A parcel carrier wants to take soft mailers from the van to the doorstep without the driver leaving the street. Pavements, garden gates, kerbs and front steps lie between, often in rain. It needs a delivery robot on wheeled legs, with an arm that holds the mailer on the way and lays it down. The robot must roll as fast as a bicycle, step up where wheels can't roll, and see people on all sides. A pilot fleet comes first, and the carrier's own mechanics look after it.

The maker is a robotics firm with its own machining, sheet-metal, printing and assembly shops. It buys castings, forgings, extrusions, mouldings, gears, composites, weldments and circuit boards from regional suppliers.

| Need | Target or limit |
|---|---|
| Volume | 50 a year |
| Cost | at most €40,000 to build one; at most €50,000 for all tooling |
| Mass, unloaded | at most 105 kg |
| Width, standing | at most 620 mm, for 700 mm gates |
| Height with a mailer held | at most 1,400 mm |
| Speed on the level | at least 15 km/h |
| Step to climb | 200 mm |
| Load on its back | 300 N |
| Arm | 2 kg, at 750 mm or more from its base axis |
| Mailer | soft, up to 340 x 260 mm, 60 mm thick |
| Supply | 50.4 V nominal, to suit the depot's chargers |
| Running time | 2 h at a mean 1,100 W |
| Weather | rain and road spray |
| Emergency stop | IEC 60204-1, category 1; all drives dead within 5 s |

## Design

### What the legs must hold

I allow the brief's full 105 kg for the robot, 30 kg on its back and 2 kg in the gripper: 137 kg, or 336 N a wheel. When it steps, two wheels may carry everything, 672 N each. Thigh and shank are 350 mm each, and the tyre is 226 mm across.

- **Knee, bent 90°:** the wheel stands 247 mm off the knee, so 336 x 0.247 = 83 N m, or 166 N m on two legs.
- **Rising from the ground:** the shank lies flat, so 336 x 0.35 = 118 N m for a moment.
- **Hip roll:** the wheel's middle stands 178.5 mm outside the roll axis, so 336 x 0.1785 = 60 N m, or 120 N m on two legs.
- **Wheel:** 15 km/h is 4.17 / 0.113 = 37 rad/s.

### One motor, three ratios

| Drive | Ratio | Rated / peak | Top speed |
|---|---|---|---|
| Hip roll and pitch | 13:1 | 65 / 200 N m | 23 rad/s |
| Knee | 22.7:1 | 105 / 320 N m | 14 rad/s |
| Wheel | 6:1 | 20 / 40 N m | 50 rad/s |

All three run the motor at about 300 rad/s, so one frameless motor of 5 N m rated and 16 N m peak serves all 16 drives. A smaller wheel motor would save weight, but it splits an order of 800 equal motors a year and adds a second housing. The cost limit decides for one.

Hips and knees use stepped planets, which reach these ratios in one carrier; the wheels use plain ones. Each planet runs in needle bearings at both ends. One crossed-roller bearing, 70 x 90 x 10 mm, carries each output. The rim wraps round the hub drive, so the tyre's middle lies only 2 mm from the middle of that bearing.

### Choices that shape the robot

| Question | Taken | Rejected, and why |
|---|---|---|
| Where the knee drive sits | At the thigh's head, on the hip axis | At the knee: the whole drive would swing 350 mm further out |
| How it reaches the knee | Steel rod on 36 mm cranks | Toothed belt: 320 / 0.036 = 8.9 kN is too much for the teeth of any belt that fits the thigh |
| Tyre | Rubber with open pockets | Air: a puncture ends the round |
| Arm gears | Strain wave | Planetary: 0.1° of play moves the gripper 1.5 mm at 860 mm |
| Thigh | Two milled halves | Die-cast: left and right, inner and outer need four dies, too much for the tooling limit |

### A rod that loses its lever

Crank, rod, lever and thigh form a parallelogram. Its lever is 36 mm at 90°, but only 12.9 mm at the straightest knee, 21°, and 13.5 mm at the tightest, 158°. Little torque is needed near straight. Rising from the ground asks 118 / 0.0135 = 8.7 kN, only 2% below 8.9 kN, and that with four evenly loaded wheels. With the knees at 150° it would be 118 / 0.018 = 6.6 kN; whether the robot can rise from there has to be worked out. The controller holds the rod to 8.9 kN at every angle, which caps the drive at 115 N m at the straightest knee and 120 N m at the tightest.

The fold stops at 158° because the hub drive would then meet the thigh. The crank pin is held on both sides, by the crank and by a cheek on the crank's post.

### Trunk round the battery

A pack of 2,250 Wh gives 2,250 / 1,100 = 2.05 h. It measures 300 x 186 x 106 mm and slides out sideways on felt, between a deck and a floor of 6 mm plate. A milled bulkhead at each end cradles two roll drives, with finned clamps over them. A welded frame would need its cradles machined after welding anyway. Fans blow along the roll drives into the trunk, and the air leaves by vents in the side panels.

Graphics computer, modem, network switch and converter sit above the deck, in an enclosure with a gasketed lid; the power board and two base computers stay in the vented trunk. The arm stands on that lid. With 300 N in the middle of its 166 mm span, a strip 100 mm wide sees 12,450 / 600 = 21 MPa.

A lidar stands on the nose. Depth cameras look forward and back, and a fisheye camera looks out on each side. Whether people can still hide in a gap between them, above all low down by the wheels, has to be worked out.

### Arm: 2 kg at 860 mm

Stretched out, the middle of the jaw pads is about 860 mm from the shoulder.

| Joint | From 2 kg | Arm's own weight, estimated | Sum | Drive, rated |
|---|---|---|---|---|
| Shoulder | 2 x 9.81 x 0.86 = 17 N m | 25 N m | 42 N m | 48 N m |
| Elbow | 2 x 9.81 x 0.51 = 10 N m | 8 N m | 18 N m | 24 N m |

A 60:1 gear gives 14 N m, too little for the elbow, so elbow and shoulder get 100:1 and the shoulder a longer motor. The other five drives keep 60:1. One jaw is fixed and one swings, which is enough to pinch a mailer's edge. To lay it on the ground, the robot crouches.

### Materials and processes at 50 a year

| Pieces | Material | Process, and what it asks |
|---|---|---|
| Bulkheads, clamps, arm links | 6061-T6 | Milled; seats reachable from few sides |
| Deck, floor, enclosure | 6061-T6 | Laser-cut plate; threads from a jig |
| Rails, battery runners | 6063-T6 | Extruded; one constant section |
| Drive housings and covers | 6061-T6 | Turned; seats in one chucking |
| Hip adapters, shanks | 7075-T6 | Milled; they carry the wheel's overhang |
| Suns and planets | 16MnCr5 | Hobbed, case-hardened, ground; room for the hob to run out |
| Ring gears | 42CrMo4 | Turned, broached; teeth open at both ends |
| Knee rods | Wear steel, 450 HB | Laser-cut; flat |
| Nose and tail shells, feet, cable covers | PA12 | Printed from powder; no mould |
| Tyres | Natural rubber | Moulded; grooves that release sideways |

Motors, bearings, arm gears, battery, computers, sensors and fans are bought.

### Cables across moving joints

Each leg is one chain of supply and data: roll, pitch, knee, wheel. Slack loops cross the hip, and another passes behind the knee. On the arm, cables leave each forked joint through a hollow pin and run outside, where a mechanic can change one without opening a joint; at the tool roll and the arm's base, the plugs sit inside.

### Building and mending

Gearing, motor and driver go into each drive on the bench. Floor, bulkheads and power board come first, then the deck with its computers and enclosure walls. Roll drives are clamped in, and each leg, built aside on its pitch drive, is strapped into its hip adapter. Nose, tail and arm follow, then battery and panels. The battery comes out after a side panel and its latches; it is charged in place. An arm motor slides out with its driver once the gear is off.

### Check against the brief

| Target | Verdict |
|---|---|
| 50 a year; cost | Not costed. One leg motor, milled thighs and printed shells serve it, but the build and the tooling must both be priced against their limits before release |
| 105 kg | 95 kg estimated as drawn, which leaves 10 kg for the changes below. A pack larger by a quarter would take 3 kg of it and leave under 0.4 kg for each of 18 brakes; to be worked out, then weighed |
| 620 mm wide | Met as drawn: 553 mm over the wheel covers' screws. The brakes may push each wheel out by 33 mm at most; to be checked once they are chosen |
| 1,400 mm high | Met: about 1,230 mm to the mailer's top, 1,160 mm to the arm's |
| 15 km/h | Gearing allows 50 x 0.113 = 5.65 m/s, 20 km/h; to be tested |
| 200 mm step | The leg can lift its wheel over 400 mm; balance to be tested |
| 300 N on the back | Met standing on level ground by lid and knees: 21 MPa, where 6061-T6 yields at about 240, and 83 of 105 N m if the wheels share evenly; rising with it is open, as said above; uneven loads are to be tested. Hip roll stands at 60 of 65 N m, to be worked out again once the brakes have moved the wheels out. While the arm is folded over the lid, only flat or narrow loads fit |
| 2 kg at 750 mm | Reach met, 860 mm; torque to be confirmed once the arm is weighed |
| Mailer | Grip to be tested |
| 50.4 V | Met |
| 2 h at 1,100 W | Missed by an aged or cold pack; only a new one, run right down, gives 2.05 h. The pack must grow by what age and cold take, to be worked out with its supplier; each tenth adds about 1.2 kg and makes pack and trunk some 30 mm longer |
| Rain and spray | Missed as drawn. The trunk is vented and drained, not sealed, and the power board and two computers sit in it, where spray can short 50 V and start a fire. The board, the computers and all plugs must be sealed, with the board's fuses still replaceable; how has to be worked out, and then tested |
| Stop within 5 s | Met only if every switch opens: a timer cuts legs and arm at 4.5 s. A switch that sticks would leave its leg live, so a second cut-off must be added. Whether the robot always lies down by then is to be tested |

One weak spot must go: no joint has a brake, so the robot sinks if power fails while it stands, and can crush a hand or foot. All leg and wheel drives, the shoulder and the elbow need spring-closed brakes with a hand release, and must grow longer to hold them; the brakes' torque, mass and price have to be worked out, and how gently the wheels' must grip at speed.

These weak spots stay open:

- Encoders sit on the rotors only, so it must start from a known pose. One rotor turn wrong puts a hip out by 360 / 13 = 28°, so it needs encoders on the outputs or a check of the pose before it moves. If power fails while it stands, it has to be propped up before the hand releases are opened and its legs folded; the prop isn't drawn yet.
- The pinions' roots see an estimated 540 MPa at the knee's peak, which needs an endurance test, and first a sum against the steel's limit under reversing load; if that fails, the teeth must be wider.
- The arm stands on a 6 mm lid, whose give will show at the gripper. How much is to be calculated, and the lid ribbed or thickened to suit.

The model that follows is drawn without the brakes, the sealing, the larger pack and the second cut-off; all four must be in before release.

design.py (build123d, millimetres) builds the pieces and their assembly, and ends with product, the parts list, where each made piece names the folder of its shop programs. Its other words: bodies: what moves as one, the first standing still; joins: how the copies of a body hold; joints: a tree, each at 0 in the pose drawn; loops: pins that close a linkage; couples: gears, screws, belts and cables; rolls: how it runs on the floor; order: each copy with the way it comes from, and how far; show: about six seconds of the product at work; along: threaded on before the wire is fixed; carries: the load of its use; yearly: how many are made in a year; spec: the ratings, loads, sizes and flows of such a product; drives: what moves each axis; tools: tool points with their payload; balances: it walks, flies, swims or balances; harnesses: wires and cables with their ends, holds and runs, cut to length. Part 1 of 5:

FILE: design.py
"""Wheeled-leg delivery robot with arm: four legs of three joints and a hub drive each, a six-axis arm and a gripper."""
import functools
import math
from types import SimpleNamespace

from build123d import *


# ---- Skeleton; x forward, y left, z up from the middle of the trunk
HIP_X, ROLL_Y, THIGH_Y, THIGH_L, SHANK_L, TYRE_D = 328.5, 72, 120, 350, 350, 226
ARM_X, SHOULDER_Z, UPPER_ARM_L, FOREARM_L, FOREARM_RISE = 144, 242, 350, 218, 57
SHOULDER_H, WRIST_L, TOOL_L, JAW_X = 45, 70, 100, 49
ROLL_RANGE, PITCH_RANGE = (-50, 50), (-54, 269)
KNEE_RANGE = (-158, -21)
ARM_RANGES = {"arm base": (-150, 150), "shoulder": (-8.4, 177), "elbow": (-165, 0), "wrist pitch": (-80, 80), "wrist yaw": (-85, 85), "tool roll": (-160, 160), "jaw": (-90, 0)}
LEG_RATINGS = {"hip": (65, 200, 23), "knee": (105, 320, 14), "hub": (20, 40, 50)}  # N m rated, N m peak, rad/s
# Gear ratio, N m rated, N m peak, degrees a second (at 100:1 unloaded, with a weakened field), and how much longer the motor's stack is
ARM_DRIVES = dict.fromkeys(ARM_RANGES, (60, 14, 33, 180, 0)) | {"shoulder": (100, 48, 60, 180, 10), "elbow": (100, 24, 33, 180, 0)}

# ---- Stance
HEIGHT, NOSE_DOWN, LEAN = 730, 5.2, 4
LEGS = {"front right": (1, -1, 381), "front left": (1, 1, 372), "rear right": (-1, -1, -362), "rear left": (-1, 1, -413)}  # end, side, wheel's x
ARM_REST, ELBOW_ANGLE, WRIST_ANGLE, JAW_ANGLE = 3.8, -31, 31, -1.3

# ---- Fits and screws
PRESS, SEAT, SLIP, LEAD = 0.03, 0.006, 0.06, 0.5  # interference of a press fit and of a bearing seat, clearance of a pilot, lead-in chamfer
CUP_PRESS, PIN_OVER, BOND = 0.06, 0.01, 0.03  # oversize of a drawn cup or wrapped bush and of an m6 pin; play of a seat with retaining compound
DOWEL_SLIP = 0.02  # oversize of the reamed hole that slides over a dowel
CLEAR = {2: 2.4, 2.5: 2.9, 3: 3.4, 4: 4.5, 5: 5.5, 6: 6.6}  # ISO 273 medium
HEAD_ROOM = {2: 4.4, 2.5: 5, 3: 6, 4: 8, 5: 9.5, 6: 11}  # counterbores for ISO 4762
THREAD_PITCH = {2: 0.4, 2.5: 0.45, 3: 0.5, 4: 0.7, 5: 0.8, 6: 1, 8: 1.25, 16: 1.5}
INSERTS = {3: (4, 6), 4: (5, 8)}  # heat-set, by thread: hole and length
SINK = 2.24  # ISO 10642 head, in diameters

# ---- Leg and wheel drive, along z from the housing's rear face
DRIVE_D, HOUSING_L, REAR_T, SPIGOT_L = 120, 44, 6, 1.8
TIE_R, TIES, TIE_DOWEL_L = 56, 6, 26
BAY_D, BAY_L, LEDGE_D = 98, 7, 84
WEB_Z0, WEB_Z1, BOSS_D, BOSS_Z1 = 8, 10.5, 32, 14
GLAND_D, GLAND_DEPTH, CORD = 103, 1.2, 1.5
PORT_W, PORT_H, PORT_Z, PORT_PITCH = 48, 9.5, 5.35, 22.6
SOCKET_W, SOCKET_H, SOCKET_L, SOCKET_TAIL_X, SOCKET_POLES = 21.6, 6.6, 10, 39, ((-7, 2), (-2, 2), (3.5, 0.8), (6.5, 0.8))  # XT30 2+2; place and width of each tail
SOCKET_CAP_T, SOCKET_CAP_GRIP = 3, 0.25  # its head, and how far its plug stands over a connector's on each side
KEY_D, KEY_Z, KEY_L, KEY_ANGLE = 4, 30, 10, 60
BOARD_T, DRIVER_D, DRIVER_SCREW_R = 1.6, 97, 45
GAP_PAD_X, GAP_PAD_W, GAP_PAD_L = -17, 18, 64
PHASE_R, PHASE_ANGLES, PHASE_PIN, PHASE_WAY = 44.5, (165, 180, 195), 2, 6.5
STATOR_D, STATOR_BORE, STACK_Z0, STACK_Z1, WINDING = 102, 81, 13, 32, 2
ROTOR_D, ROTOR_BORE, ROTOR_STEP, ROTOR_STEP_Z = 80, 72, 74, 16
SHAFT_Z0, REAR_JOURNAL, REAR_BEARING, FRONT_JOURNAL = 9, 17, 26, 6  # bearings 6803 and 686
HUB_WEB_Z0, HUB_WEB_Z1, HUB_Z1, HUB_BOSS, HUB_RIM = 14.8, 20, 25, 24, 66
SUN_PILOT, SUN_COLLAR, SUN_FLATS, SUN_NECK, SUN_NECK_L = 10, 14, 10.6, 7, 9.2  # the neck gives the hob its run-out
MAGNET_D, MAGNET_T = 6, 2.5
PLANET_R, PIN_D, PIN_L = 27, 8, 12
PLANET_JOURNAL, NEEDLE_D, NEEDLE_L, PLANET_FLOAT = 8, 12, 8, 0.2  # drawn cup HK0808
KEEPER_Z0, KEEPER_Z1, KEEPER_D, KEEPER_BORE, KEEPER_POST_R, KEEPER_BOSS, KEEPER_BOSS_L, KEEPER_SCREW_Z, WHEEL_ROOM = 26, 34, 70, 36, 29.5, 8, 2, 30, 47.4
WHEEL_Z0, WHEEL_Z1, PINION_FACE, SPLINE_D, LAND_D, LAND_Z, LAND_PRESS = 34.7, 43.7, 53.2, 18.6, 19.6, 39.7, 0.02
GEARS = {"hip": (0.9, 15, 45, 0.2), "knee": (0.7, 12, 65, 0.4), "hub": (1, 18, 36, 0)}  # the sun's mesh: module, teeth of sun and planet, the sun's shift
RING_GEARS = {"hip": (1.5, 12, 48, 0.4), "knee": (1.5, 12, 48, 0.4), "hub": (1, 36, 90, 0)}  # the ring's mesh: module, teeth of planet and ring, the shift of both
BACKLASH = 0.06
RING_D, RING_WAIST, RING_PILOT_Z, RING_Z1 = 105, 94, 51, 53.3
LUG_ROOT_D, LUG_R, LUG_W, LUG_Z0, LUG_Z1 = 98, 57.5, 12, 46, 49
CARRIER_Z0, OUTPUT_Z, OUTPUT_D, COLLAR_D = 54, 69, 70, 75
ROLLER_Z0, ROLLER_Z1, ROLLER_D, ROLLER_SHOULDER = 55.5, 65.5, 90, 83  # crossed-roller bearing SX011814
RETAINER_T, RETAINER_SCREW_R, NIP = 2, 47.5, 0.1  # each ring of that bearing stands proud of its seat by the nip, so that the screws clamp it
FLANGE_Z, NOSE_Z, NOSE_D = 59.5, 68.7, 100
SEAL_D, SEAL_Z0, SEAL_Z1, SEAL_CORD = 78.2, 66.2, 68.2, 1.78  # groove for X-ring AS568-041

# ---- Hip adapter, along z from the roll output
SADDLE_W, SADDLE_FOOT, STRAP_T, EAR_Y, EAR_W, EAR_T, CLAMP_GAP = 40, 12, 5, 66, 72, 10, 0.5

# ---- Thigh and shank; x toward the foot, y forward, z outward from the leg's middle plane
HEAD_R, KNEE_R, THIGH_WALL, THIGH_EDGE = 69, 24, 4, 7
THIGH_ARCS = [(0, 0, HEAD_R), (120, -662, -600), (275, 43, 100), (THIGH_L, 0, KNEE_R), (225, 304, -300), (120, 90, -80)]
HEAD_Z, WAIST_Z, FORK_Z, FORK_GAP, ROOM_Z = 31, 23, 28, 16.5, 19  # half widths
THIGH_STEP_X, THIGH_STEP_L, THIGH_STEP_SKEW = 222, 22, 15
GROOVES, GROOVE_W, GROOVE_PITCH, GROOVE_DEPTH, GROOVE_ANGLE = (46, 86, 100, 86, 46), 10, 20.5, 3, 45
FORK_FRONT, FORK_BACK = 194, 284
FORK_ROOT, FORK_RUN_OUT = 150, 16  # where the cheeks thicken inward, and the radius with which the front wall runs out into them
SHELL_SCREWS = [(42, -59.5), (72, 14), (120, 1), (160, -1)]
SHELL_DOWELS, DOWEL_SLOT_L = [(-64, 0), (172, -1)], 4.6  # the outer shell takes the head's dowel in a slot
THIGH_CLIPS = [(70, -42, HEAD_Z - 0.5), (100, -10, HEAD_Z - 3), (180, -46, WAIST_Z - 0.5)]  # upper clip of a front and of a rear leg, lower clip
STOP_X, STOP_L, STOP_Y = 180, 16, 11.5
CRANK_R, ROD_BOW, ROD_W, ROD_T, EYE_D, ROD_PIN, ROD_BUSH = 36, 9, 14, 12, 24, 12, 14
KNEE_PIN, KNEE_BEARING, KNEE_BEARING_L, KNEE_BORE_Z = 16, 22, 12, 22.5  # two drawn cups HN1612
CRANK_POST, CRANK_SQUARE, CRANK_JOURNAL, CRANK_BUSH, CRANK_BUSH_Z, CRANK_BUSH_L = 27, 20, 15, 17, 14, 8
CRANK_CHEEK_T, CHEEK_EYE, CRANK_PIN_ANGLE = 6, 12.02, 60
SHANK_ARCS = [(-CRANK_R, 0, EYE_D / 2 + 1), (5, 0, 21), (205, -297, -330), (259, -1, -30), (SHANK_L, 0, DRIVE_D / 2 + 0.5), (215, -446, 500)]
SHANK_HEAD_ARCS = [(-CRANK_R, 0, 10.5), (4, 0, 18), (112, -98, -124), (118, 37, 3)]
SHANK_Z, SHANK_HEAD_Z, SHANK_EDGE = 10, 15.5, 2  # half widths
SHANK_RAMP_X, SHANK_RAMP_L, SHANK_FLANGE_BORE = 270, 14, 88  # the flange on the foot's inner face
SHANK_FORK = [(10, -28), (-14, -12), (-14, 6), (-6, 14), (22, 25)]  # the wall of the slot for the rod
SHANK_SCREWS = [(175 + 19 * k, 40) for k in range(4)]
SHANK_CLIP, SHANK_CABLE_Y, SHANK_COVER_T, HUB_PORT_ANGLE = (143, 34), 48.5, 9, 210
KNEE_DRIVE_Z, HUB_DRIVE_Z = -82, REAR_T - SHANK_Z
LEG_CABLE, ARM_CABLE, DATA_CABLE = 6.6, 3.8, 4

# ---- Wheel, along z from the hub drive's rear face
RIM_D, RIM_SEAT, RIM_Z0, RIM_Z1, RIM_WEB, RIM_RELIEF = 168, 162, 38, 87, 6, 2.5
WHEEL_COVER_D, WHEEL_COVER_T, WHEEL_COVER_R, TREAD_BLOCKS = 157, 1.5, 77, 30

# ---- Trunk
FRAME_X0, FRAME_X1, FRAME_Z, PLATE_T, PLATE_Y = 198, 255, 79, 6, 106
PANEL_X, PANEL_R, PANEL_Y, PANEL_T, PANEL_ARC = 173, 85, 62, 2, 55
PANEL_SCREW_X, PANEL_SCREW_ARC, PANEL_SLOT_X, PANEL_SLOT_ARC = (-165, -98, -27, 27, 98, 165), 49, (-142, -52, 52, 142), 37
VENT_L, VENT_W = 14, 4
RAIL_Y, RAIL_Z, RAIL_SCREW_X = 94, 54.5, (-145, 0, 145)
CLAMP_Z, CLAMP_SCREW_Z, CLAMP_SCREW_X = 73, 66, (205, 247)
FINS, FIN_PITCH, FIN_GAP, FIN_DEPTH, FIN_START = 9, 5.5, 3, 7, 26
GRILLE_H, GRILLE_T, GRILLE_D, FAN_X, FAN_W, FAN_T = 56, 1.5, 38, 202, 40, 10
FAN_PITCH, FAN_GRIP, FILTER_T, DUCT_D, DUCT_L = 32, 7, 1, 136, 24
FRAME_SCREWS = [(x, y) for x in (228, 246) for y in (-40, 40)]
LEG_WAY, CAMERA_WAY_Z, CAMERA_WAY_D = (29, -52), 45, 16  # cable ways
LOOP_X, TROUGH_Y, TROUGH_W, TROUGH_DEPTH = 238, 24, 10, 24
DRAIN_X, DRAIN_Y, DRAIN_D = 120, 80, 8
BELLY_Z, BELLY_Y, BELLY_T = -102, 78, 2
FOOT_Z, FOOT_Y, FOOT_SCREW_X, FOOT_SCREW_Z, FOOT_POST_Y, FOOT_POST_Z = -107, 108, (210, 242), -81, 50, -89
LASHING_X, LASHING_SPAN, LASHING_Z = 92, 48, 75
BEAM_Y, BEAM_Z0, BEAM_SCREWS, BEAM_GRIP = 15, 58, [(-9, 67), (9, 67)], 17
FACE_X, FACE_T, FACE_Y = 395, 8, 52
FACES = {"nose": (90, 27, 46), "tail": (58, 13, 22)}  # top of the shell, its depth, height of the camera
LIDAR_X, LIDAR_D, LIDAR_Z, LIDAR_H, POST_R, POST_D, POST_H, LIDAR_CAP_D, LIDAR_CAP_T = 354, 100, 90, 110, 59, 15, 114, 138, 18
LIDAR_PLUG_Y, LIDAR_PLUG_Z, LIDAR_PLUG_D = 57, 20, 16
SKID_X, SKID_Z, SKID_Y = (-322, -258), -100, 24
TAIL_BEAM_Z, HOLDER_X, HOLDER_Z = 74, (-377, -325), 101
BATTERY_X, BATTERY_Y, BATTERY_Z, BATTERY_PLAY, FELT_T, LATCH_T = 150, 93, 53, 0.8, 2.5, 3
POWER_BOARD, SPACER_H = (150, 100), 4

# ---- Enclosure
BOX_X0, BOX_X1, BOX_Y, BOX_H, BOX_SIDE_T, BOX_END_T, LID_T = -221, 206, 95, 58, 8, 8, 6
GASKET_W, GASKET_T, REBATE_W, REBATE_DEPTH, GROMMET_D = 3.5, 1.5, 4, 1.2, 10
DECK_Z = FRAME_Z + PLATE_T
LID_Z = DECK_Z + BOX_H + 2 * LID_T
BOX_FLOOR_SCREW_X, LID_SCREW_X, BOX_END_SCREW_Z = (-182, 182), (-200, -75, 55, 185), (18, 40)
LENS_X, LENS_Z, LENS_D = -45, 30, 38
AERIALS = [(y * side, z, d) for y, z, d in ((40, 29, 20), (24, 10, 12)) for side in (-1, 1)]  # y, height over the deck, diameter
AERIAL_L, LOOP_Z, LIDAR_PORT = 192, 48, (-55, 24)
BUTTON_X = {"Stop button": -165, "Power button": -125, "Charging socket": 45}
STOP_WAY, POWER_WAY, CHARGE_WAY, ARM_WAY = (-165, 40), (-110, 74), (22, 70), (ARM_X, 72)
UNITS = {"Modem": (-112, 0, 46, 80, 16), "Network switch": (-61, 0, 46, 80, 16), "Graphics computer": (20, 0, 100, 90, 18), "Converter": (106, 0, 60, 100, 20),
         "Brake chopper": (174, 53, 36, 44, 14), "Base computer": (80, 0, 100, 70, 20), "Inertial unit": (0, 0, 24, 24, 14)}  # x, y, length, width, height
PLUGS = {"RJ45": (11.7, 6.6, 13), "USB-C": (8.3, 2.5, 6.5), "SMA": (6.4, 6.4, 4), "XT30 2": (10.2, 5.2, 6), "XT30 4": (20.2, 5.2, 6), "XT90 2": (21, 10, 10), "Micro-Fit 2x1": (6.9, 3.9, 6),
         "Micro-Fit 2x3": (9.9, 6.9, 6), "Micro-Fit 2x4": (12.9, 6.9, 6), "Nano-Fit 2x2": (6, 6.5, 6), "JST GH 2": (3.8, 4.2, 3), "JST GH 4": (6.2, 4.2, 3), "JST PH 2": (5.8, 4.5, 4.5)}  # width, height, depth
PORTS = {"Modem": {"lan": ("RJ45", "+z", -8, 0), "supply": ("Micro-Fit 2x1", "-y", 14, 8)} | {f"aerial {k}": ("SMA", "-x", y, 8) for k, y in enumerate((-30, 30, -12, 12))},
         "Network switch": {"base": ("RJ45", "+z", 10, 24), "lidar": ("RJ45", "+z", 10, -24), "graphics": ("RJ45", "+z", 10, 0), "modem": ("RJ45", "+z", -10, 0),
                            "supply": ("Micro-Fit 2x1", "-y", 14, 8)},
         "Graphics computer": {"lan": ("RJ45", "+z", -25, 0), "right": ("USB-C", "+z", 5, -34), "left": ("USB-C", "+z", 5, 34), "arm": ("JST GH 2", "+z", 42, 0),
                               "supply": ("Micro-Fit 2x1", "-y", 18, 8)},
         "Converter": {"in": ("XT30 2", "+x", -24, 10), "arm": ("Micro-Fit 2x1", "+z", 20, -4), "units": ("Micro-Fit 2x3", "-y", -18, 8), "enable": ("JST PH 2", "+y", -18, 8),
                       "chopper": ("Micro-Fit 2x1", "+x", 4, 10)},
         "Brake chopper": {"in": ("Micro-Fit 2x1", "-y", 8, 8)},
         "Base computer": {"supply": ("Micro-Fit 2x4", "+y", 28, 11), "lan 1": ("RJ45", "-y", -20, 11), "lan 2": ("RJ45", "+y", -20, 11), "camera": ("USB-C", "-y", 2, 12),
                           "inertial": ("JST GH 4", "-y", -42, 10)},
         "Inertial unit": {"out": ("JST GH 4", "-y", 0, 10)}}  # plug, face, place on that face
POWER_SOCKETS = {"battery": ("J1", (0, 50), 90), "converter": ("J2", (75, 0), 0), "stop button": ("J3", (-75, 0), 180), "front computer": ("J4", (20, -50), -90),
                 "rear computer": ("J5", (-24, 50), 90)}  # reference, mouth, heading
for number, (leg_name, (leg_end, leg_side, _)) in enumerate(LEGS.items(), 6):
    POWER_SOCKETS[f"{leg_name} leg"] = f"J{number}", (75 * leg_end, 29 * leg_side), 90 - 90 * leg_end
    POWER_SOCKETS[f"{leg_name} fan"] = f"J{number + 4}", (55 * leg_end, 50 * leg_side), 90 * leg_side
    POWER_SOCKETS[f"{leg_name} bus"] = f"J{number + 8}", (75 * leg_end, 15.5 * leg_side), 90 - 90 * leg_end

# ---- Arm joint, along z from 3 mm inside its housing's back
JOINT_D, JOINT_FLOOR, JOINT_L, JOINT_OUT, JOINT_BORE, JOINT_BAY, JOINT_BAY_Z = 60, 3, 40, 49, 48, 44, 2
JOINT_SCREW_R, JOINT_OUT_R, JOINT_DOWEL, JOINT_KEY_R, INDEX_R, INDEX_D = 26.5, 15, 3, 18.5, 24, 3
SHOULDER_MORE = ARM_DRIVES["shoulder"][-1]
IDLER_D, IDLER_BORE, IDLER_FLANGE, IDLER_SCREW_R = 25, 21.6, 40, 16.5
IDLER_BEARING, IDLER_BEARING_L, IDLER_SEAT_Z = 32, 4, 0.5  # bearing 6705
IDLER_SEAT = IDLER_BEARING - 0.02  # N7
BOOT_HOLE, BOOT_D, BOOT_Z0, BOOT_Z1 = 19, 20.6, -15.4, 0.8
HEADER_W, HEADER_L, HEADER_H, HEADER_PITCH = 6.8, 8.8, 8.8, 7  # Nano-Fit 2x2, upright
ARM_DRIVER_D, ARM_DRIVER_SCREW_R, ARM_PHASE_R, ARM_PHASE_PIN = 43, 18.5, 18.5, 1
ARM_PAD_X, ARM_PAD_W, ARM_PAD_L = -10.8, 7, 9
ARM_BEARING_Z, ARM_STACK_Z0, ARM_STACK_Z1, ARM_WINDING, GEAR_Z0 = 11, 17, 27, 2.5, 31
ARM_STATOR_D, ARM_ROTOR_D, ARM_SHAFT_D, WAVE_D = 46, 27, 12, 41.6  # strain wave gear of size 17
CHEEK_GAP, CHEEK_T, CHEEK_D, CAP_T, CAP_SCREW_R = 26.5, 9, 64, 1.5, 27.5
JOINT_MID = JOINT_OUT - CHEEK_GAP

# ---- Arm links
PEDESTAL_ARCS, PEDESTAL_H, PEDESTAL_GRIP = [(0, 0, 58), (-100, 0, 24)], 27, 13
TUBE_D, TUBE_WALL, TUBE_X, NECK_X, NECK_H = 40, 3, 34, 54, 46
BUMPER_L, BUMPER_D, BUMPER_DROP, BUMPER_SCREW_X, STRIP_L = 52, 46, 38, 20, 138
REST_X, REST_L, REST_W, REST_T = -125, 40, 30, 8
FOREARM_SECTIONS = [(0, 0, 48, 64, 71, 2), (12, 13, 47, 61, 71, 2.5), (25, 26, 43, 54, 68.5, 5), (42, 41, 30, 46, 57, 13), (66, 51, 10, 40, 43, 17), (95, 53, 0, 38, 38, 17.5),
                    (125, 53, 0, 38, 38, 17.5), (152, 53, 0, 38, 41, 17), (172, 54, 2, 42, 56, 13), (189, 55, 2, 52, 68.5, 5), (204, 56.5, 1, 61, 71, 2.5),
                    (FOREARM_L, FOREARM_RISE, 0, 64, 71, 2)]  # x, y, heading, height, width, corner radius
FOREARM_SCREWS, FOREARM_CLIPS, FOREARM_CLIP_Z = [(50, 45), (110, 53), (166, 54)], [(92, 53), (128, 53)], 18
FOREARM_DOWELS = [(39, 46), (176, 54)]
FOREARM_LIP_X = -13  # between the cheeks, the forearm's back ends over the elbow in a blunt lip
BARREL_X, BARREL_NECK, TOOL_FLANGE_D, TOOL_FLANGE_T = 33.5, 24, 48, 13
ROLL_WAY_X, ROLL_WAY_Y, ROLL_POCKET_L = 42, 26, 26  # for the tool roll's plugs and cables
JAW_L, JAW_TIP, JAW_GAP, PAD_T, PAD_L, PAD_H = 92, 54, 3, 2, 40, 34
PARCEL_L, PARCEL_H, PARCEL_T, PARCEL_DROP = 330, 258, 56, 12


# ---------------------------------------------------------------- Sketch and hole helpers

def polar(r, angle):
    return r * math.cos(math.radians(angle)), r * math.sin(math.radians(angle))


def circle_of(r, count, start=0):
    return [polar(r, start + 360 * k / count) for k in range(count)]


def corners(x, y):
    return [(x, y), (-x, y), (-x, -y), (x, -y)]


def both_ends(points):
    return [(end * x, y) for end in (1, -1) for x, y in points]


def above(z):
    return Plane.XY.offset(z)


def handed(part, side):
    """The right-hand piece as it is, the left-hand one mirrored."""
    return part if side == "right" else mirror(part, Plane.XZ)


def half_section(*steps):
    """Half the section of a turned piece, from corners (diameter, z) or (diameter, z, chamfer)."""
    points = []
    for before, step, after in zip(steps[-1:] + steps, steps, steps[1:] + steps[:1]):
        here = Vector(step[0] / 2, step[1])
        points += [here + (Vector(d / 2, z) - here).normalized() * step[2] for d, z, *_ in (before, after)] if len(step) > 2 else [here]
    with BuildSketch(Plane.XZ) as section:
        with BuildLine():
            Polyline(*points, close=True)
        make_face()
    return section.sketch


def ring_section(bore, d, z0, z1, edge=None):
    broken = (edge,) if edge else ()
    return half_section((bore, z0, *broken), (d, z0, *broken), (d, z1, *broken), (bore, z1, *broken))


def outline(*points, on=Plane.XY):
    """A polygon from corners (x, y) or (x, y, radius), anticlockwise."""
    with BuildSketch(on) as shape:
        with BuildLine():
            Polyline(*[p[:2] for p in points], close=True)
        make_face()
        for x, y, r in (p for p in points if len(p) > 2):
            fillet(shape.vertices().sort_by_distance((x, y, 0))[0], r)
    return shape.sketch


def belt(circles, inset=0, on=Plane.XY):
    """The outline that runs anticlockwise from arc to arc along their tangents: (x, y, radius), negative for a hollow arc."""
    circles = [(Vector(x, y), r - inset) for x, y, r in circles]
    runs = []
    for (a, ra), (b, rb) in zip(circles, circles[1:] + circles[:1]):
        heading = math.atan2((b - a).Y, (b - a).X) - math.asin((rb - ra) / (b - a).length)
        out = Vector(math.sin(heading), -math.cos(heading))
        runs.append((a + out * ra, b + out * rb))
    with BuildSketch(on) as shape:
        with BuildLine():
            for (start, end), (onward, _) in zip(runs, runs[1:] + runs[:1]):
                Line(start, end)
                TangentArc(end, onward, tangent=end - start)
        make_face()
    return shape.sketch


def slots(length, width, centres, angle=0, on=Plane.XY):
    with BuildSketch(on) as shape:
        with Locations(*centres):
            SlotOverall(length, width, rotation=angle)
    return shape.sketch


def pad(x0, x1, y0, y1, r=0, on=Plane.XY):
    """A rectangle between its sides, with round corners."""
    return outline(*[(*p, r) if r else p for p in ((x0, y0), (x1, y0), (x1, y1), (x0, y1))], on=on)


def discs(d, centres=((0, 0),), on=Plane.XY):
    with BuildSketch(on) as shape:
        with Locations(*centres):
            Circle(d / 2)
    return shape.sketch


def spots(points, z, up=1, on=Plane.XY):
    """Places on the face at height z of a plane, with their z pointing out of the piece."""
    return [on.location * Pos(x, y, z) * Rot(0 if up > 0 else 180, 0, 0) for x, y in points]


def around(r, z, angles):
    """Places on a cylinder about z, with their z pointing outward."""
    return [Rot(0, 0, angle) * Pos(r, 0, z) * Rot(0, 90, 0) for angle in angles]


def cut_at(places, *steps):
    """Takes a turned shape out of the piece at each place."""
    tool = Solid.revolve(half_section(*steps).face(), 360, Axis.Z)
    add([tool.moved(place) for place in places], mode=Mode.SUBTRACT)


def drilled(places, d, depth, point=False):
    cut_at(places, (0, 0), (d, 0), (d, -depth), (0, -depth - point * d / 2 * math.tan(math.radians(31))))


def tapped(places, m, depth):
    """Blind thread, with the core hole running on below it."""
    core, floor = m - THREAD_PITCH[m], depth + 2 * THREAD_PITCH[m]
    cut_at(places, (0, 0), (m, 0), (m, -depth), (core, -depth), (core, -floor), (0, -floor - core / 2 * math.tan(math.radians(31))))


def counterbored(places, m, grip, room):
    """Clearance hole under a head that bears at each place, and the head's room above it."""
    cut_at(places, (0, room), (HEAD_ROOM[m], room), (HEAD_ROOM[m], 0), (CLEAR[m], 0), (CLEAR[m], -grip), (0, -grip))


def countersunk(places, m, grip):
    cut_at(places, (0, 0), (SINK * m, 0), (CLEAR[m], (CLEAR[m] - SINK * m) / 2), (CLEAR[m], -grip), (0, -grip))


def toothed(module, teeth, shift=0, inner=False, on=Plane.XY, play=BACKLASH):
    """A 20 degree involute gear with a tooth on +x; inner gives the opening of a ring gear."""
    pitch, pressure = module * teeth / 2, math.radians(20)
    base = pitch * math.cos(pressure)
    root, tip = (pitch + (shift + depth) * module for depth in ((-0.8, 1.25) if inner else (-1.25, 1)))
    thick = module * (math.pi / 2 + 2 * shift * math.tan(pressure)) + (play if inner else -play)
    involute = lambda a: math.tan(a) - a
    half = lambda r: math.degrees(thick / 2 / pitch + involute(pressure) - involute(math.acos(min(base / r, 1))))
    foot = max(root, base)
    flank, edges = (foot, (foot + tip) / 2, tip), []
    for k in range(teeth):
        at = 360 * k / teeth
        for side in (-1, 1):
            edges.append(Edge.make_three_point_arc(*[polar(r, at + side * half(r)) for r in flank]))
            if foot > root:
                edges.append(Edge.make_line(polar(root, at + side * half(foot)), polar(foot, at + side * half(foot))))
        edges.append(Edge.make_three_point_arc(*[polar(tip, at + side * half(tip)) for side in (-1, 0, 1)]))
        edges.append(Edge.make_line(polar(root, at + half(foot)), polar(root, at + 360 / teeth - half(foot))))
    face = Face(Wire(edges))
    return on * (face if face.normal_at().Z > 0 else -face)


# ---------------------------------------------------------------- Standard parts

def make_screw(standard, m, length):
    """ISO 4762, ISO 7380 or ISO 10642, with its hexagon socket."""
    shank = (0, -length), (m, -length, 0.12 * m)
    with BuildPart() as screw:
        if standard == "ISO4762":
            head, key = {2: (3.8, 1.5), 2.5: (4.5, 2), 3: (5.5, 2.5), 4: (7, 3), 5: (8.5, 4), 6: (10, 5)}[m]
            top = m
            revolve(half_section(*shank, (m, 0), (head, 0), (head, top, 0.1 * m), (0, top)), Axis.Z)
        elif standard == "ISO7380":
            head, key, top = 1.9 * m, {2.5: 1.5, 3: 2, 4: 2.5, 5: 3, 6: 4}[m], 0.55 * m
            revolve(half_section(*shank, (m, 0), (head, 0), (head, 0.15 * top), (0.8 * head, 0.6 * top), (0.45 * head, top), (0, top)), Axis.Z)
        else:
            key, top = {2.5: 1.5, 3: 2, 4: 2.5, 5: 3, 6: 4}[m], 0
            revolve(half_section(*shank, (m, (1 - SINK) * m / 2), (SINK * m, 0), (0, 0)), Axis.Z)
        with BuildSketch(above(top)):
            RegularPolygon(key / 2, 6, major_radius=False)
        extrude(amount=-0.4 * m, mode=Mode.SUBTRACT)
    return screw.part


def make_ring(bore, d, width):
    """A bearing ring, drawn cup, bush, washer or seal."""
    with BuildPart() as ring:
        revolve(ring_section(bore, d, 0, width), Axis.Z)
    return ring.part


def make_insert(m):
    d, length = INSERTS[m]
    with BuildPart() as insert:
        revolve(ring_section(m, d, -length, 0), Axis.Z)
    return insert.part


def make_dowel(d, length):
    with BuildPart() as pin:
        revolve(half_section((0, 0), (d, 0, d / 10), (d, length, d / 10), (0, length)), Axis.Z)
    return pin.part


def make_magnet():
    with BuildPart() as magnet:
        extrude(discs(MAGNET_D), MAGNET_T)
    return magnet.part


def make_sheet(length, width, thickness, r=0):
    """A gap pad, filter, strip of felt or rubber block."""
    with BuildPart() as sheet:
        extrude(pad(-length / 2, length / 2, -width / 2, width / 2, r), thickness)
    return sheet.part


def make_o_ring(bore, cord):
    with BuildPart() as ring:
        Torus((bore + cord) / 2, cord / 2)
    return ring.part


# ---------------------------------------------------------------- Leg and wheel drive

TIE_HOLES = circle_of(TIE_R, TIES, 30)
TIE_DOWELS = circle_of(TIE_R, 4, 45)
PLANET_PINS = circle_of(PLANET_R, 3)
PLANET_RACES = [(z, z + NEEDLE_L) for z in (KEEPER_Z0 + PLANET_FLOAT, CARRIER_Z0 - PLANET_FLOAT)]
KEEPER_POSTS = circle_of(KEEPER_POST_R, 3, 60)
RETAINER_SCREWS = circle_of(RETAINER_SCREW_R, 6)
OUTPUT_HOLES = circle_of(PLANET_R, 6, 30)
DRIVER_HOLES = circle_of(DRIVER_SCREW_R, 2, 90)
PHASES = [polar(PHASE_R, angle) for angle in PHASE_ANGLES]


def gear_ratio(kind):
    (_, sun, wheel, _), (_, pinion, ring, _) = GEARS[kind], RING_GEARS[kind]
    return 1 + wheel / sun * ring / pinion


def make_drive_housing():
    """Its spigot centres the front cover, and so the gearing, on the motor; dowels at both ends take the torque."""
    spigot = HOUSING_L + SPIGOT_L
    with BuildPart() as housing:
        revolve(half_section((GLAND_D, 0), (DRIVE_D, 0, LEAD), (DRIVE_D, HOUSING_L, LEAD), (RING_D - SLIP, HOUSING_L), (RING_D - SLIP, spigot, 0.3), (STATOR_D, spigot, 0.3),
                             (STATOR_D, STACK_Z0), (BAY_D, STACK_Z0), (BAY_D, WEB_Z1), (BOSS_D, WEB_Z1), (BOSS_D, BOSS_Z1), (REAR_BEARING + BOND, BOSS_Z1, 0.3),
                             (REAR_BEARING + BOND, SHAFT_Z0), (REAR_BEARING - 3, SHAFT_Z0), (REAR_BEARING - 3, WEB_Z0), (LEDGE_D, WEB_Z0), (LEDGE_D, BAY_L),
                             (BAY_D, BAY_L), (BAY_D, GLAND_DEPTH), (GLAND_D, GLAND_DEPTH)), Axis.Z)
        extrude(pad(LEDGE_D / 2 - 2, DRIVE_D, -PORT_W / 2, PORT_W / 2, 3), PORT_H, mode=Mode.SUBTRACT)
        drilled(spots(TIE_HOLES, 0, -1), CLEAR[4], HOUSING_L)
        drilled(spots(TIE_DOWELS, HOUSING_L), KEY_D, TIE_DOWEL_L + HOUSING_L - FLANGE_Z + 1, point=True)
        drilled(spots(TIE_DOWELS, 0, -1), KEY_D, KEY_L / 2 + 1, point=True)
        drilled(spots(DRIVER_HOLES, BAY_L, -1), 2.5, WEB_Z1 - BAY_L)
        drilled(spots(PHASES, BAY_L, -1), PHASE_WAY, WEB_Z1 - BAY_L)
        drilled(around(DRIVE_D / 2, KEY_Z, (KEY_ANGLE, -KEY_ANGLE)), KEY_D, KEY_L / 2 + 1, point=True)
    return housing.part


def cover_spigot(z=0, up=1, at=(0, 0)):
    """The rim that enters the housing's rear bay and backs its O-ring."""
    with Locations(*spots([at], z, up)):
        add(Solid.revolve(half_section((BAY_D - 5, 0), (BAY_D - SLIP, 0), (BAY_D - SLIP, 2), (BAY_D - 5, 2)).face(), 360, Axis.Z))


def output_collar(z, up, on=Plane.XY):
    """The collar that fits over a carrier, clamps the bearing's inner ring and runs in the seal."""
    length = OUTPUT_Z - ROLLER_Z1
    with Locations(*spots([(0, 0)], z, up, on)):
        add(Solid.revolve(half_section((OUTPUT_D, 0), (COLLAR_D, 0), (COLLAR_D, length, LEAD), (OUTPUT_D, length, LEAD)).face(), 360, Axis.Z))


def make_rear_cover():
    with BuildPart() as cover:
        revolve(half_section((0, -REAR_T), (DRIVE_D, -REAR_T, 1), (DRIVE_D, 0, LEAD), (BAY_D - 5, 0), (BAY_D - 5, -3), (0, -3)), Axis.Z)
        cover_spigot()
        drilled(spots(TIE_HOLES, 0), 4, REAR_T)
    return cover.part


def make_knee_drive_mount():
    """Rear cover of the knee drive, bolted to the pitch drive's carrier."""
    with BuildPart() as mount:
        revolve(half_section((0, -REAR_T), (DRIVE_D, -REAR_T, 1), (DRIVE_D, 0, LEAD), (0, 0)), Axis.Z)
        cover_spigot()
        output_collar(-REAR_T, -1)
        drilled(spots([(0, 0)], 0), 25, REAR_T)
        drilled(spots(TIE_HOLES, 0), 4, REAR_T)
        drilled(spots(TIE_DOWELS, 0), KEY_D + DOWEL_SLIP, REAR_T)
        drilled(spots(PLANET_PINS, 0), PIN_D + 0.1, REAR_T)
        countersunk(spots(OUTPUT_HOLES, 0), 6, REAR_T)
    return mount.part


def ring_lugs(z, play=0):
    """Plan of the six lugs by which the front cover takes the ring gear's torque."""
    with BuildSketch(above(z)) as plan:
        Circle(LUG_ROOT_D / 2)
        for angle in (0, 60, 120):
            RectangleRounded(2 * LUG_R + play, LUG_W + play, 2.1, rotation=angle)
        fillet([v for v in plan.vertices() if abs(v.center().length - LUG_ROOT_D / 2) < 0.1], 3.1)
    return plan.sketch


def make_front_cover():
    """Bedded on the housing in flange sealant. The lip that holds the seal stands clear of the bearing's inner ring."""
    lip, relief, face = COLLAR_D + 0.4, ROLLER_Z1 + 0.2, ROLLER_Z0 + NIP
    with BuildPart() as cover:
        revolve(half_section((RING_D, HOUSING_L, 0.3), (DRIVE_D, HOUSING_L, LEAD), (DRIVE_D, FLANGE_Z, LEAD), (NOSE_D, FLANGE_Z), (NOSE_D, NOSE_Z, 1), (lip, NOSE_Z),
                             (lip, relief), (ROLLER_SHOULDER, relief), (ROLLER_SHOULDER, ROLLER_Z1), (ROLLER_D, ROLLER_Z1), (ROLLER_D, face, 0.3), (RING_D, face)), Axis.Z)
        revolve(ring_section(COLLAR_D, SEAL_D, SEAL_Z0, SEAL_Z1), Axis.Z, mode=Mode.SUBTRACT)
        extrude(ring_lugs(HOUSING_L, 0.1), LUG_Z1 - HOUSING_L, mode=Mode.SUBTRACT)
        drilled(spots(TIE_HOLES, FLANGE_Z), CLEAR[4], FLANGE_Z - HOUSING_L)
        drilled(spots(TIE_DOWELS, FLANGE_Z), KEY_D + DOWEL_SLIP, FLANGE_Z - HOUSING_L)
        tapped(spots(RETAINER_SCREWS, face, -1), 3, 5)
    return cover.part


def make_carrier():
    face = OUTPUT_Z - NIP
    with BuildPart() as carrier:
        revolve(half_section((13 + BOND, CARRIER_Z0, 0.3), (COLLAR_D, CARRIER_Z0, 0.3), (COLLAR_D, ROLLER_Z0), (OUTPUT_D + SEAT, ROLLER_Z0), (OUTPUT_D + SEAT, ROLLER_Z1 - 0.5),
                             (OUTPUT_D - SLIP, ROLLER_Z1), (OUTPUT_D - SLIP, face, LEAD), (0, face), (0, CARRIER_Z0 + 8), (11, CARRIER_Z0 + 8),
                             (11, CARRIER_Z0 + 6.3), (13 + BOND, CARRIER_Z0 + 6.3)), Axis.Z)
        drilled(spots(PLANET_PINS, face), PIN_D - PRESS, face - CARRIER_Z0)
        drilled(spots(PLANET_PINS, CARRIER_Z0, -1), NEEDLE_D, NEEDLE_L + 1)
        drilled(spots(OUTPUT_HOLES, face), 6, face - CARRIER_Z0)
        drilled(spots(KEEPER_POSTS, face), 4, face - CARRIER_Z0)
        drilled(spots(KEEPER_POSTS, CARRIER_Z0, -1), KEEPER_BOSS, KEEPER_BOSS_L + 1)
    return carrier.part


def sun_face(kind):
    """Where the sun's teeth begin and end."""
    return (WHEEL_Z1 - 0.5, RING_Z1) if kind == "hub" else (WHEEL_Z0 - 0.5, WHEEL_Z1 + 0.5)


def make_sun(kind):
    """Its pilot is pressed into the rotor hub, whose slot drives it by two flats."""
    (module, teeth, _, shift), (z0, z1), foot = GEARS[kind], sun_face(kind), BOSS_Z1 + 0.5
    with BuildPart() as sun:
        revolve(half_section((0, foot), (SUN_PILOT + PRESS, foot, 0.3), (SUN_PILOT + PRESS, HUB_WEB_Z1), (SUN_COLLAR, HUB_WEB_Z1), (SUN_COLLAR, z0 - SUN_NECK_L), (SUN_NECK, z0 - SUN_NECK_L),
                             (SUN_NECK, CARRIER_Z0 + 1), (FRONT_JOURNAL + SEAT, CARRIER_Z0 + 1), (FRONT_JOURNAL + SEAT, CARRIER_Z0 + 6, 0.3), (0, CARRIER_Z0 + 6)), Axis.Z)
        extrude(toothed(module, teeth, shift, on=above(z0)), z1 - z0)
        with BuildSketch(above(HUB_WEB_Z1)):
            Circle(SUN_COLLAR)
            Rectangle(2 * SUN_COLLAR, SUN_FLATS - 0.02, mode=Mode.SUBTRACT)
        extrude(amount=HUB_Z1 - HUB_WEB_Z1, mode=Mode.SUBTRACT)
    return sun.part


def make_rotor_hub():
    """Its aluminium stub runs in the rear bearing and holds the encoder's magnet 5.5 mm clear of any steel round it."""
    shoulder = REAR_JOURNAL + 2.5
    with BuildPart() as hub:
        revolve(half_section((MAGNET_D + 0.1, SHAFT_Z0), (REAR_JOURNAL + SEAT, SHAFT_Z0, 0.3), (REAR_JOURNAL + SEAT, BOSS_Z1), (shoulder, BOSS_Z1), (shoulder, HUB_WEB_Z0),
                             (ROTOR_STEP, HUB_WEB_Z0), (ROTOR_STEP, ROTOR_STEP_Z), (ROTOR_BORE - SLIP, ROTOR_STEP_Z), (ROTOR_BORE - SLIP, HUB_Z1, LEAD),
                             (HUB_RIM, HUB_Z1), (HUB_RIM, HUB_WEB_Z1), (HUB_BOSS, HUB_WEB_Z1), (HUB_BOSS, HUB_Z1), (SUN_PILOT, HUB_Z1), (SUN_PILOT, BOSS_Z1), (0, BOSS_Z1),
                             (0, SHAFT_Z0 + MAGNET_T), (MAGNET_D + 0.1, SHAFT_Z0 + MAGNET_T)), Axis.Z)
        extrude(pad(-HUB_BOSS, HUB_BOSS, -SUN_FLATS / 2, SUN_FLATS / 2, on=above(HUB_WEB_Z1)), HUB_Z1 - HUB_WEB_Z1, mode=Mode.SUBTRACT)
    return hub.part


def spline_opening():
    """Fits the flanks of a pinion's topped teeth without play; they drive the wheel and time it."""
    module, teeth, _, shift = RING_GEARS["hip"]
    with BuildSketch() as opening:
        add(toothed(module, teeth, shift, inner=True, play=-BACKLASH))
        Circle(SPLINE_D / 2 + 0.1, mode=Mode.INTERSECT)
    return opening.sketch


def wheel_teeth(kind):
    """Module, teeth, and the shift that brings the wheel to its distance from the sun."""
    module, sun, teeth, shift = GEARS[kind]
    return module, teeth, round(PLANET_R / module - (sun + teeth) / 2 - shift, 2)


def make_planet_wheel(kind):
    """Pressed on its pinion by the ground land. The hole marks a tooth that is in line with a tooth of the spline; the three marks point outward when the gearing goes together."""
    with BuildPart() as wheel:
        extrude(toothed(*wheel_teeth(kind), on=above(WHEEL_Z0)), WHEEL_Z1 - WHEEL_Z0)
        extrude(spline_opening(), WHEEL_Z1, mode=Mode.SUBTRACT)
        drilled(spots([(0, 0)], WHEEL_Z1), LAND_D, WHEEL_Z1 - LAND_Z + 0.5)
        drilled(spots([(14, 0)], WHEEL_Z1), 2.5, WHEEL_Z1 - WHEEL_Z0)
    return wheel.part


def make_planet_pinion(kind):
    """Solid with its two journals, which run in drawn cups in the carrier and the keeper."""
    module, teeth, _, shift = RING_GEARS[kind]
    blank, journal, shoulder = module * (teeth + 4), PLANET_JOURNAL - SEAT, NEEDLE_D - 1
    (rear, z0), (z1, front), land = *PLANET_RACES, LAND_D + LAND_PRESS
    shank = [(shoulder, WHEEL_Z1)] if kind == "hub" else [(shoulder, WHEEL_Z0), (SPLINE_D, WHEEL_Z0), (SPLINE_D, LAND_Z), (land, LAND_Z), (land, WHEEL_Z1)]
    with BuildPart() as pinion:
        extrude(toothed(module, teeth, shift), OUTPUT_Z)
        revolve(half_section((0, rear), (journal, rear, LEAD), (journal, z0), (shoulder, z0), *shank,
                             (blank, WHEEL_Z1), (blank, PINION_FACE), (shoulder, PINION_FACE), (shoulder, z1), (journal, z1),
                             (journal, front, LEAD), (0, front)), Axis.Z, mode=Mode.INTERSECT)
    return pinion.part


def make_ring_gear(kind):
    """Keyed by its lugs, with no slip clutch: the motor gives way to a blow"""
    module, _, teeth, shift = RING_GEARS[kind]
    waist = RING_D - 2 if kind == "hub" else RING_WAIST
    with BuildPart() as ring:
        extrude(ring_lugs(LUG_Z0), LUG_Z1 - LUG_Z0)
        revolve(half_section((0, HOUSING_L), (LUG_ROOT_D - 0.5, HOUSING_L), (LUG_ROOT_D - 0.5, LUG_Z1), (RING_D - SLIP, LUG_Z1), (RING_D - SLIP, RING_PILOT_Z, 0.3),
                             (waist, RING_PILOT_Z), (waist, RING_Z1), (0, RING_Z1)), Axis.Z)
        extrude(toothed(module, teeth, shift, inner=True, on=above(HOUSING_L)), RING_Z1 - HOUSING_L, mode=Mode.SUBTRACT)
    return ring.part


def make_bearing_retainer():
    """Screwed to the front cover, it clamps the output bearing's outer ring against the cover's shoulder."""
    with BuildPart() as disc:
        with BuildSketch():
            Circle(RING_D / 2 - 0.25)
            Circle(ROLLER_SHOULDER / 2, mode=Mode.SUBTRACT)
        extrude(amount=RETAINER_T)
        countersunk(spots(RETAINER_SCREWS, 0, -1), 3, RETAINER_T)
    return disc.part


def make_planet_keeper():
    """Rear half of the planet carrier: three posts pass between the wheels, and are spigoted and screwed to the front half."""
    with BuildPart() as keeper:
        revolve(ring_section(KEEPER_BORE, KEEPER_D, KEEPER_Z0, KEEPER_Z1), Axis.Z)
        with BuildSketch(above(KEEPER_Z1)):
            Circle(KEEPER_D / 2)
            Circle(KEEPER_POST_R - 7, mode=Mode.SUBTRACT)
            add(discs(WHEEL_ROOM, PLANET_PINS), mode=Mode.SUBTRACT)
        extrude(amount=CARRIER_Z0 - KEEPER_Z1)
        extrude(discs(KEEPER_BOSS - 0.02, KEEPER_POSTS, above(CARRIER_Z0)), KEEPER_BOSS_L)
        drilled(spots(PLANET_PINS, KEEPER_Z1), NEEDLE_D, NEEDLE_L)
        counterbored(spots(KEEPER_POSTS, KEEPER_SCREW_Z, -1), 4, CARRIER_Z0, KEEPER_SCREW_Z - KEEPER_Z0)
    return keeper.part


def make_leg_stator():
    with BuildPart() as stator:
        revolve(ring_section(STATOR_BORE, STATOR_D - SLIP, STACK_Z0, STACK_Z1), Axis.Z)
        revolve(ring_section(STATOR_BORE + 1, BAY_D - 1, STACK_Z0 - WINDING, STACK_Z1 + WINDING, 1), Axis.Z)
        extrude(discs(PHASE_PIN, PHASES, above(BAY_L - 3)), STACK_Z0 - BAY_L + 3)
    return stator.part


def make_leg_rotor():
    with BuildPart() as rotor:
        revolve(half_section((ROTOR_STEP + 0.2, STACK_Z0), (ROTOR_D, STACK_Z0), (ROTOR_D, STACK_Z1), (ROTOR_BORE, STACK_Z1), (ROTOR_BORE, ROTOR_STEP_Z), (ROTOR_STEP + 0.2, ROTOR_STEP_Z)), Axis.Z)
    return rotor.part


def make_leg_driver():
    """Bare board; its parts stand on the top, which faces the rear cover, and the encoder chip lies underneath."""
    with BuildPart() as board:
        extrude(discs(DRIVER_D), BOARD_T)
        drilled(spots(DRIVER_HOLES, BOARD_T), 2.7, BOARD_T)
        drilled(spots(PHASES, BOARD_T), PHASE_PIN + 0.2, BOARD_T)
    return board.part


def socket_section(centres=(0,), play=0):
    with BuildSketch(Plane.YZ.offset(DRIVE_D / 2)) as section:
        with Locations(*[(y, PORT_Z) for y in centres]):
            Rectangle(SOCKET_W + play, SOCKET_H + play)
    return section.sketch


def make_drive_socket():
    """XT30 2+2 for supply and bus; its tails are soldered on the driver's edge pads."""
    with BuildPart() as socket:
        extrude(socket_section(), -SOCKET_L)
        for y, width in SOCKET_POLES:
            extrude(pad(SOCKET_TAIL_X, DRIVE_D / 2 - SOCKET_L, y - width / 2, y + width / 2, on=above(BAY_L - BOARD_T)), -0.8)
        plug_room("XT30 4", Plane((DRIVE_D / 2, 0, PORT_Z), (0, 1, 0), (1, 0, 0)))
    return socket.part


def make_socket_cap():
    """Shuts the spare socket of a hub drive, the last of its chain, against the road's spray; z out of the socket's mouth."""
    width, height, depth = PLUGS["XT30 4"]
    with BuildPart() as cap:
        extrude(pad(-SOCKET_W / 2, SOCKET_W / 2, -SOCKET_H / 2, SOCKET_H / 2, 1), SOCKET_CAP_T)
        extrude(pad(-width / 2 - SOCKET_CAP_GRIP, width / 2 + SOCKET_CAP_GRIP, -height / 2 - SOCKET_CAP_GRIP, height / 2 + SOCKET_CAP_GRIP), 1 - depth)
        chamfer(cap.edges().group_by(Axis.Z)[0], LEAD)
    return cap.part


def make_socket_bezel():
    """Fills the housing's notch round the two sockets, which are potted in it, and carries the O-ring's gland across."""
    with BuildPart() as bezel:
        revolve(half_section((BAY_D, GLAND_DEPTH), (GLAND_D, GLAND_DEPTH), (GLAND_D, 0), (DRIVE_D + 12, 0), (DRIVE_D + 12, PORT_H), (BAY_D, PORT_H)), Axis.Z)
        extrude(pad(LEDGE_D / 2 + 1, DRIVE_D / 2, 0.05 - PORT_W / 2, PORT_W / 2 - 0.05), PORT_H, mode=Mode.INTERSECT)
        extrude(socket_section((-PORT_PITCH / 2, PORT_PITCH / 2), 0.1), -DRIVE_D / 2, mode=Mode.SUBTRACT)
    return bezel.part


# ---------------------------------------------------------------- Hip, thigh, shank and wheel

SADDLE_Z = HIP_X - FRAME_X1
PITCH_DRIVE_Y = THIGH_Y + KNEE_DRIVE_Z - REAR_T - OUTPUT_Z
EAR_SCREWS = corners(11, EAR_Y)
CRANK_Z = KNEE_DRIVE_Z + OUTPUT_Z
ROD_ROOM = ROD_T / 2 + 0.5
THIGH_FLANGE_Z = KNEE_DRIVE_Z + FLANGE_Z + 5
STRAP_FLAT, STRAP_CLIP_ANGLE = DRIVE_D / 2 + STRAP_T - 0.5, 40


def strap_clip(flank):
    """Seat of the cable clip on the strap's crown (flank 0), or further in on either side (1 or -1)."""
    return Rot(flank * STRAP_CLIP_ANGLE, 0, 0) * Pos(2 if flank else 14, 0, STRAP_FLAT)


def make_hip_adapter():
    """Concave saddle on the roll output, which carries the pitch drive"""
    top = SADDLE_Z - CLAMP_GAP
    with BuildPart() as adapter:
        with BuildSketch(above(2)) as foot:
            Circle(COLLAR_D / 2)
            Rectangle(SADDLE_W, 80)
            fillet([v for v in foot.vertices() if 1 < abs(v.Y) < 39], 8)
        extrude(amount=SADDLE_FOOT - 2)
        extrude(discs(COLLAR_D), 2)
        output_collar(0, -1)
        extrude(outline((-30, 2), (30, 2), (40, 2), (EAR_W, 46, 20), (EAR_W, top), (-EAR_W, top), (-EAR_W, 46, 20), (-40, 2), on=Plane.YZ), SADDLE_W / 2, both=True)
        extrude(discs(DRIVE_D, [(0, SADDLE_Z)], Plane.YZ), SADDLE_W, both=True, mode=Mode.SUBTRACT)
        counterbored(spots(OUTPUT_HOLES, 6), 6, 6, 30)
        drilled(spots(PLANET_PINS, 0, -1), PIN_D + 0.1, 7, point=True)
        drilled(spots([(PITCH_DRIVE_Y + KEY_Z, 0)], SADDLE_Z - DRIVE_D / 2 + 1), KEY_D, KEY_L / 2 + 2, point=True)
        tapped(spots(EAR_SCREWS, top), 5, 12)
    return adapter.part

def make_hip_strap():
    """Draws the pitch drive into the saddle"""
    with BuildPart() as strap:
        with BuildSketch(Plane.YZ) as section:
            Circle(DRIVE_D / 2 + STRAP_T)
            Rectangle(2 * EAR_W, 2 * EAR_T)
            fillet([v for v in section.vertices() if abs(v.X) < EAR_W - 1 and v.Y > 1], 6)
            Circle(DRIVE_D / 2, mode=Mode.SUBTRACT)
            add(pad(-EAR_W, EAR_W, CLAMP_GAP, STRAP_FLAT), mode=Mode.INTERSECT)
            for flank in (1, -1):
                add(pad(-20, 20, STRAP_FLAT, STRAP_FLAT + 5), rotation=flank * STRAP_CLIP_ANGLE, mode=Mode.SUBTRACT)
        extrude(amount=SADDLE_W / 2, both=True)
        counterbored(spots(EAR_SCREWS, EAR_T), 5, EAR_T, 30)
        drilled([strap_clip(flank) for flank in (1, 0, -1)], 3, 2 * STRAP_T)
    return strap.part


@functools.cache
def thigh_half():
    """One half of the thigh's outside: a thick head, a slim waist and a step up to the knee fork."""
    skew = Plane.XZ.rotated((0, 0, THIGH_STEP_SKEW))
    with BuildPart() as half:
        extrude(belt(THIGH_ARCS), HEAD_Z + 1)
        extrude(outline((-100, 0), (400, 0), (400, FORK_Z), (THIGH_STEP_X + THIGH_STEP_L, FORK_Z, 15), (THIGH_STEP_X, WAIST_Z, 15), (165, WAIST_Z, 400),
                        (85, HEAD_Z, 300), (-100, HEAD_Z), on=skew), 200, both=True, mode=Mode.INTERSECT)
        fillet([e for e in half.edges() if e.bounding_box().min.Z > 1 and abs((e % 0.5).dot(skew.z_dir)) < 0.999], THIGH_EDGE)
    return half.part


def thigh_room(end):
    """Plan of the room for crank and rod, round the screw bosses."""
    with BuildSketch() as room:
        add(belt(THIGH_ARCS, THIGH_WALL))
        add(pad(end, 400, -100, 100), mode=Mode.SUBTRACT)
        add(outline((62, 60), (62, 8, 6), (112, -7, 20), (FORK_FRONT - 12, -7, 6), (FORK_FRONT - 12, 60)), mode=Mode.SUBTRACT)
        add(pad(32, 52, -80, -54.5, 4), mode=Mode.SUBTRACT)
        add(pad(-80, -59, -40, 40), mode=Mode.SUBTRACT)
        fillet(room.vertices().group_by(Axis.X)[0], 10)
        offset(amount=-4)
        offset(amount=4)
    return room.sketch


def hollow_thigh(head_depth, waist_depth):
    extrude(thigh_room(FORK_ROOT), waist_depth, mode=Mode.SUBTRACT)
    extrude(thigh_room(FORK_BACK + 10), FORK_GAP, mode=Mode.SUBTRACT)
    extrude(discs(112), head_depth, mode=Mode.SUBTRACT)
    extrude(pad(FORK_BACK, 400, -100, 100), FORK_GAP, mode=Mode.SUBTRACT)
    extrude(pad(FORK_FRONT, 400, -FORK_GAP, FORK_GAP, FORK_RUN_OUT, Plane.XZ), 20, both=True, mode=Mode.SUBTRACT)


def thigh_grooves():
    with BuildSketch(above(HEAD_Z - GROOVE_DEPTH)) as plan:
        for k, length in enumerate(GROOVES):
            add(slots(length, GROOVE_W, [polar((k - 2) * GROOVE_PITCH, GROOVE_ANGLE + 90)], GROOVE_ANGLE))
    return plan.sketch


def make_outer_thigh_shell(side):
    floor = CRANK_BUSH_Z + CRANK_BUSH_L + 1
    with BuildPart() as shell:
        add(thigh_half())
        hollow_thigh(HEAD_Z - 5, ROOM_Z)
        revolve(half_section((CRANK_BUSH, CRANK_BUSH_Z, LEAD), (32, CRANK_BUSH_Z), (32, HEAD_Z - 4), (0, HEAD_Z - 4), (0, floor), (CRANK_BUSH, floor)), Axis.Z)
        with BuildPart(mode=Mode.SUBTRACT) as grooves:
            extrude(thigh_grooves(), 2 * GROOVE_DEPTH)
            fillet(grooves.edges().group_by(Axis.Z)[0], GROOVE_DEPTH)
        cut_at([Pos(THIGH_L, 0, 0)], (0, 0), (KNEE_PIN, 0), (KNEE_PIN, KNEE_BORE_Z), (CLEAR[6], KNEE_BORE_Z), (CLEAR[6], KNEE_BORE_Z + 2), (17, KNEE_BORE_Z + 2), (17, FORK_Z), (0, FORK_Z))
        tapped(spots(SHELL_SCREWS, 0, -1), 4, 10)
        extrude(slots(DOWEL_SLOT_L, KEY_D + DOWEL_SLIP, SHELL_DOWELS[:1]), KEY_L / 2 + 1, mode=Mode.SUBTRACT)
        drilled(spots(SHELL_DOWELS[1:], 0, -1), KEY_D + DOWEL_SLIP, KEY_L / 2 + 1, point=True)
    return handed(shell.part, side)


def make_inner_thigh_shell(side):
    with BuildPart() as shell:
        add(thigh_half())
        hollow_thigh(-THIGH_FLANGE_Z, -THIGH_FLANGE_Z)
        revolve(half_section((0, 0), (NOSE_D + 0.1, 0), (NOSE_D + 0.1, -THIGH_FLANGE_Z + 5), (DRIVE_D + 1, -THIGH_FLANGE_Z + 5), (DRIVE_D + 1, HEAD_Z), (0, HEAD_Z)), Axis.Z, mode=Mode.SUBTRACT)
        drilled(spots(TIE_HOLES, HEAD_Z), CLEAR[4], HEAD_Z + THIGH_FLANGE_Z)
        drilled(spots(TIE_DOWELS, HEAD_Z), KEY_D + DOWEL_SLIP, HEAD_Z + THIGH_FLANGE_Z)
        drilled(spots([(THIGH_L, 0)], FORK_Z), KNEE_PIN, FORK_Z)
        drilled(spots(SHELL_DOWELS, 0, -1), KEY_D, KEY_L / 2 + 1, point=True)
        counterbored(spots(SHELL_SCREWS, 12), 4, 12, HEAD_Z)
        for x, y, z in THIGH_CLIPS:
            extrude(pad(x - 7, x + 7, -80, y + 7, 4, above(z)), 10, mode=Mode.SUBTRACT)
            drilled(spots([(x, y)], z), 3, z - FORK_GAP)
        mirror(about=Plane.XY, mode=Mode.REPLACE)
    return handed(shell.part, side)


def make_knee_stop():
    with BuildPart() as stop:
        with BuildSketch():
            add(pad(STOP_X - STOP_L / 2, STOP_X + STOP_L / 2, 0, STOP_Y, 2))
            add(belt(THIGH_ARCS), mode=Mode.SUBTRACT)
        extrude(amount=SHANK_HEAD_Z, both=True)
    return stop.part


def make_crank():
    """Along z from the knee drive's output face"""
    top, journal = -CRANK_Z, CRANK_BUSH_Z - CRANK_Z
    with BuildPart() as crank:
        revolve(half_section((0, 0), (2 * CRANK_R + 22, 0, LEAD), (2 * CRANK_R + 22, top - ROD_ROOM, LEAD), (CRANK_POST, top - ROD_ROOM), (CRANK_POST, journal - 1),
                             (CRANK_JOURNAL - 0.03, journal - 1), (CRANK_JOURNAL - 0.03, journal + CRANK_BUSH_L, LEAD), (0, journal + CRANK_BUSH_L)), Axis.Z)
        with BuildSketch(above(top + ROD_ROOM)):
            Circle(CRANK_POST)
            Rectangle(CRANK_SQUARE + PRESS, CRANK_SQUARE + PRESS, rotation=CRANK_PIN_ANGLE, mode=Mode.SUBTRACT)
        extrude(amount=CRANK_BUSH_Z, mode=Mode.SUBTRACT)
        output_collar(0, -1)
        countersunk(spots(OUTPUT_HOLES, top - ROD_ROOM), 6, top - ROD_ROOM)
        drilled(spots(PLANET_PINS, top - ROD_ROOM), PIN_D + 0.1, top - ROD_ROOM)
        drilled(spots([polar(CRANK_R, CRANK_PIN_ANGLE)], top - ROD_ROOM), ROD_PIN - PRESS, top - ROD_ROOM - 1)
    return crank.part


def cheek_opening():
    with BuildSketch() as opening:
        RectangleRounded(CRANK_SQUARE, CRANK_SQUARE, 1)
    return opening.sketch


def make_crank_cheek():
    """Pressed on the square of the crank's post, it takes half of the rod's pull, so that the crank pin is in double shear"""
    with BuildPart() as cheek:
        extrude(belt([(0, 0, 24), (CRANK_R, 0, EYE_D / 2)]), CRANK_CHEEK_T)
        extrude(cheek_opening(), CRANK_CHEEK_T, mode=Mode.SUBTRACT)
        drilled(spots([(CRANK_R, 0)], CRANK_CHEEK_T), CHEEK_EYE, CRANK_CHEEK_T)
    return cheek.part
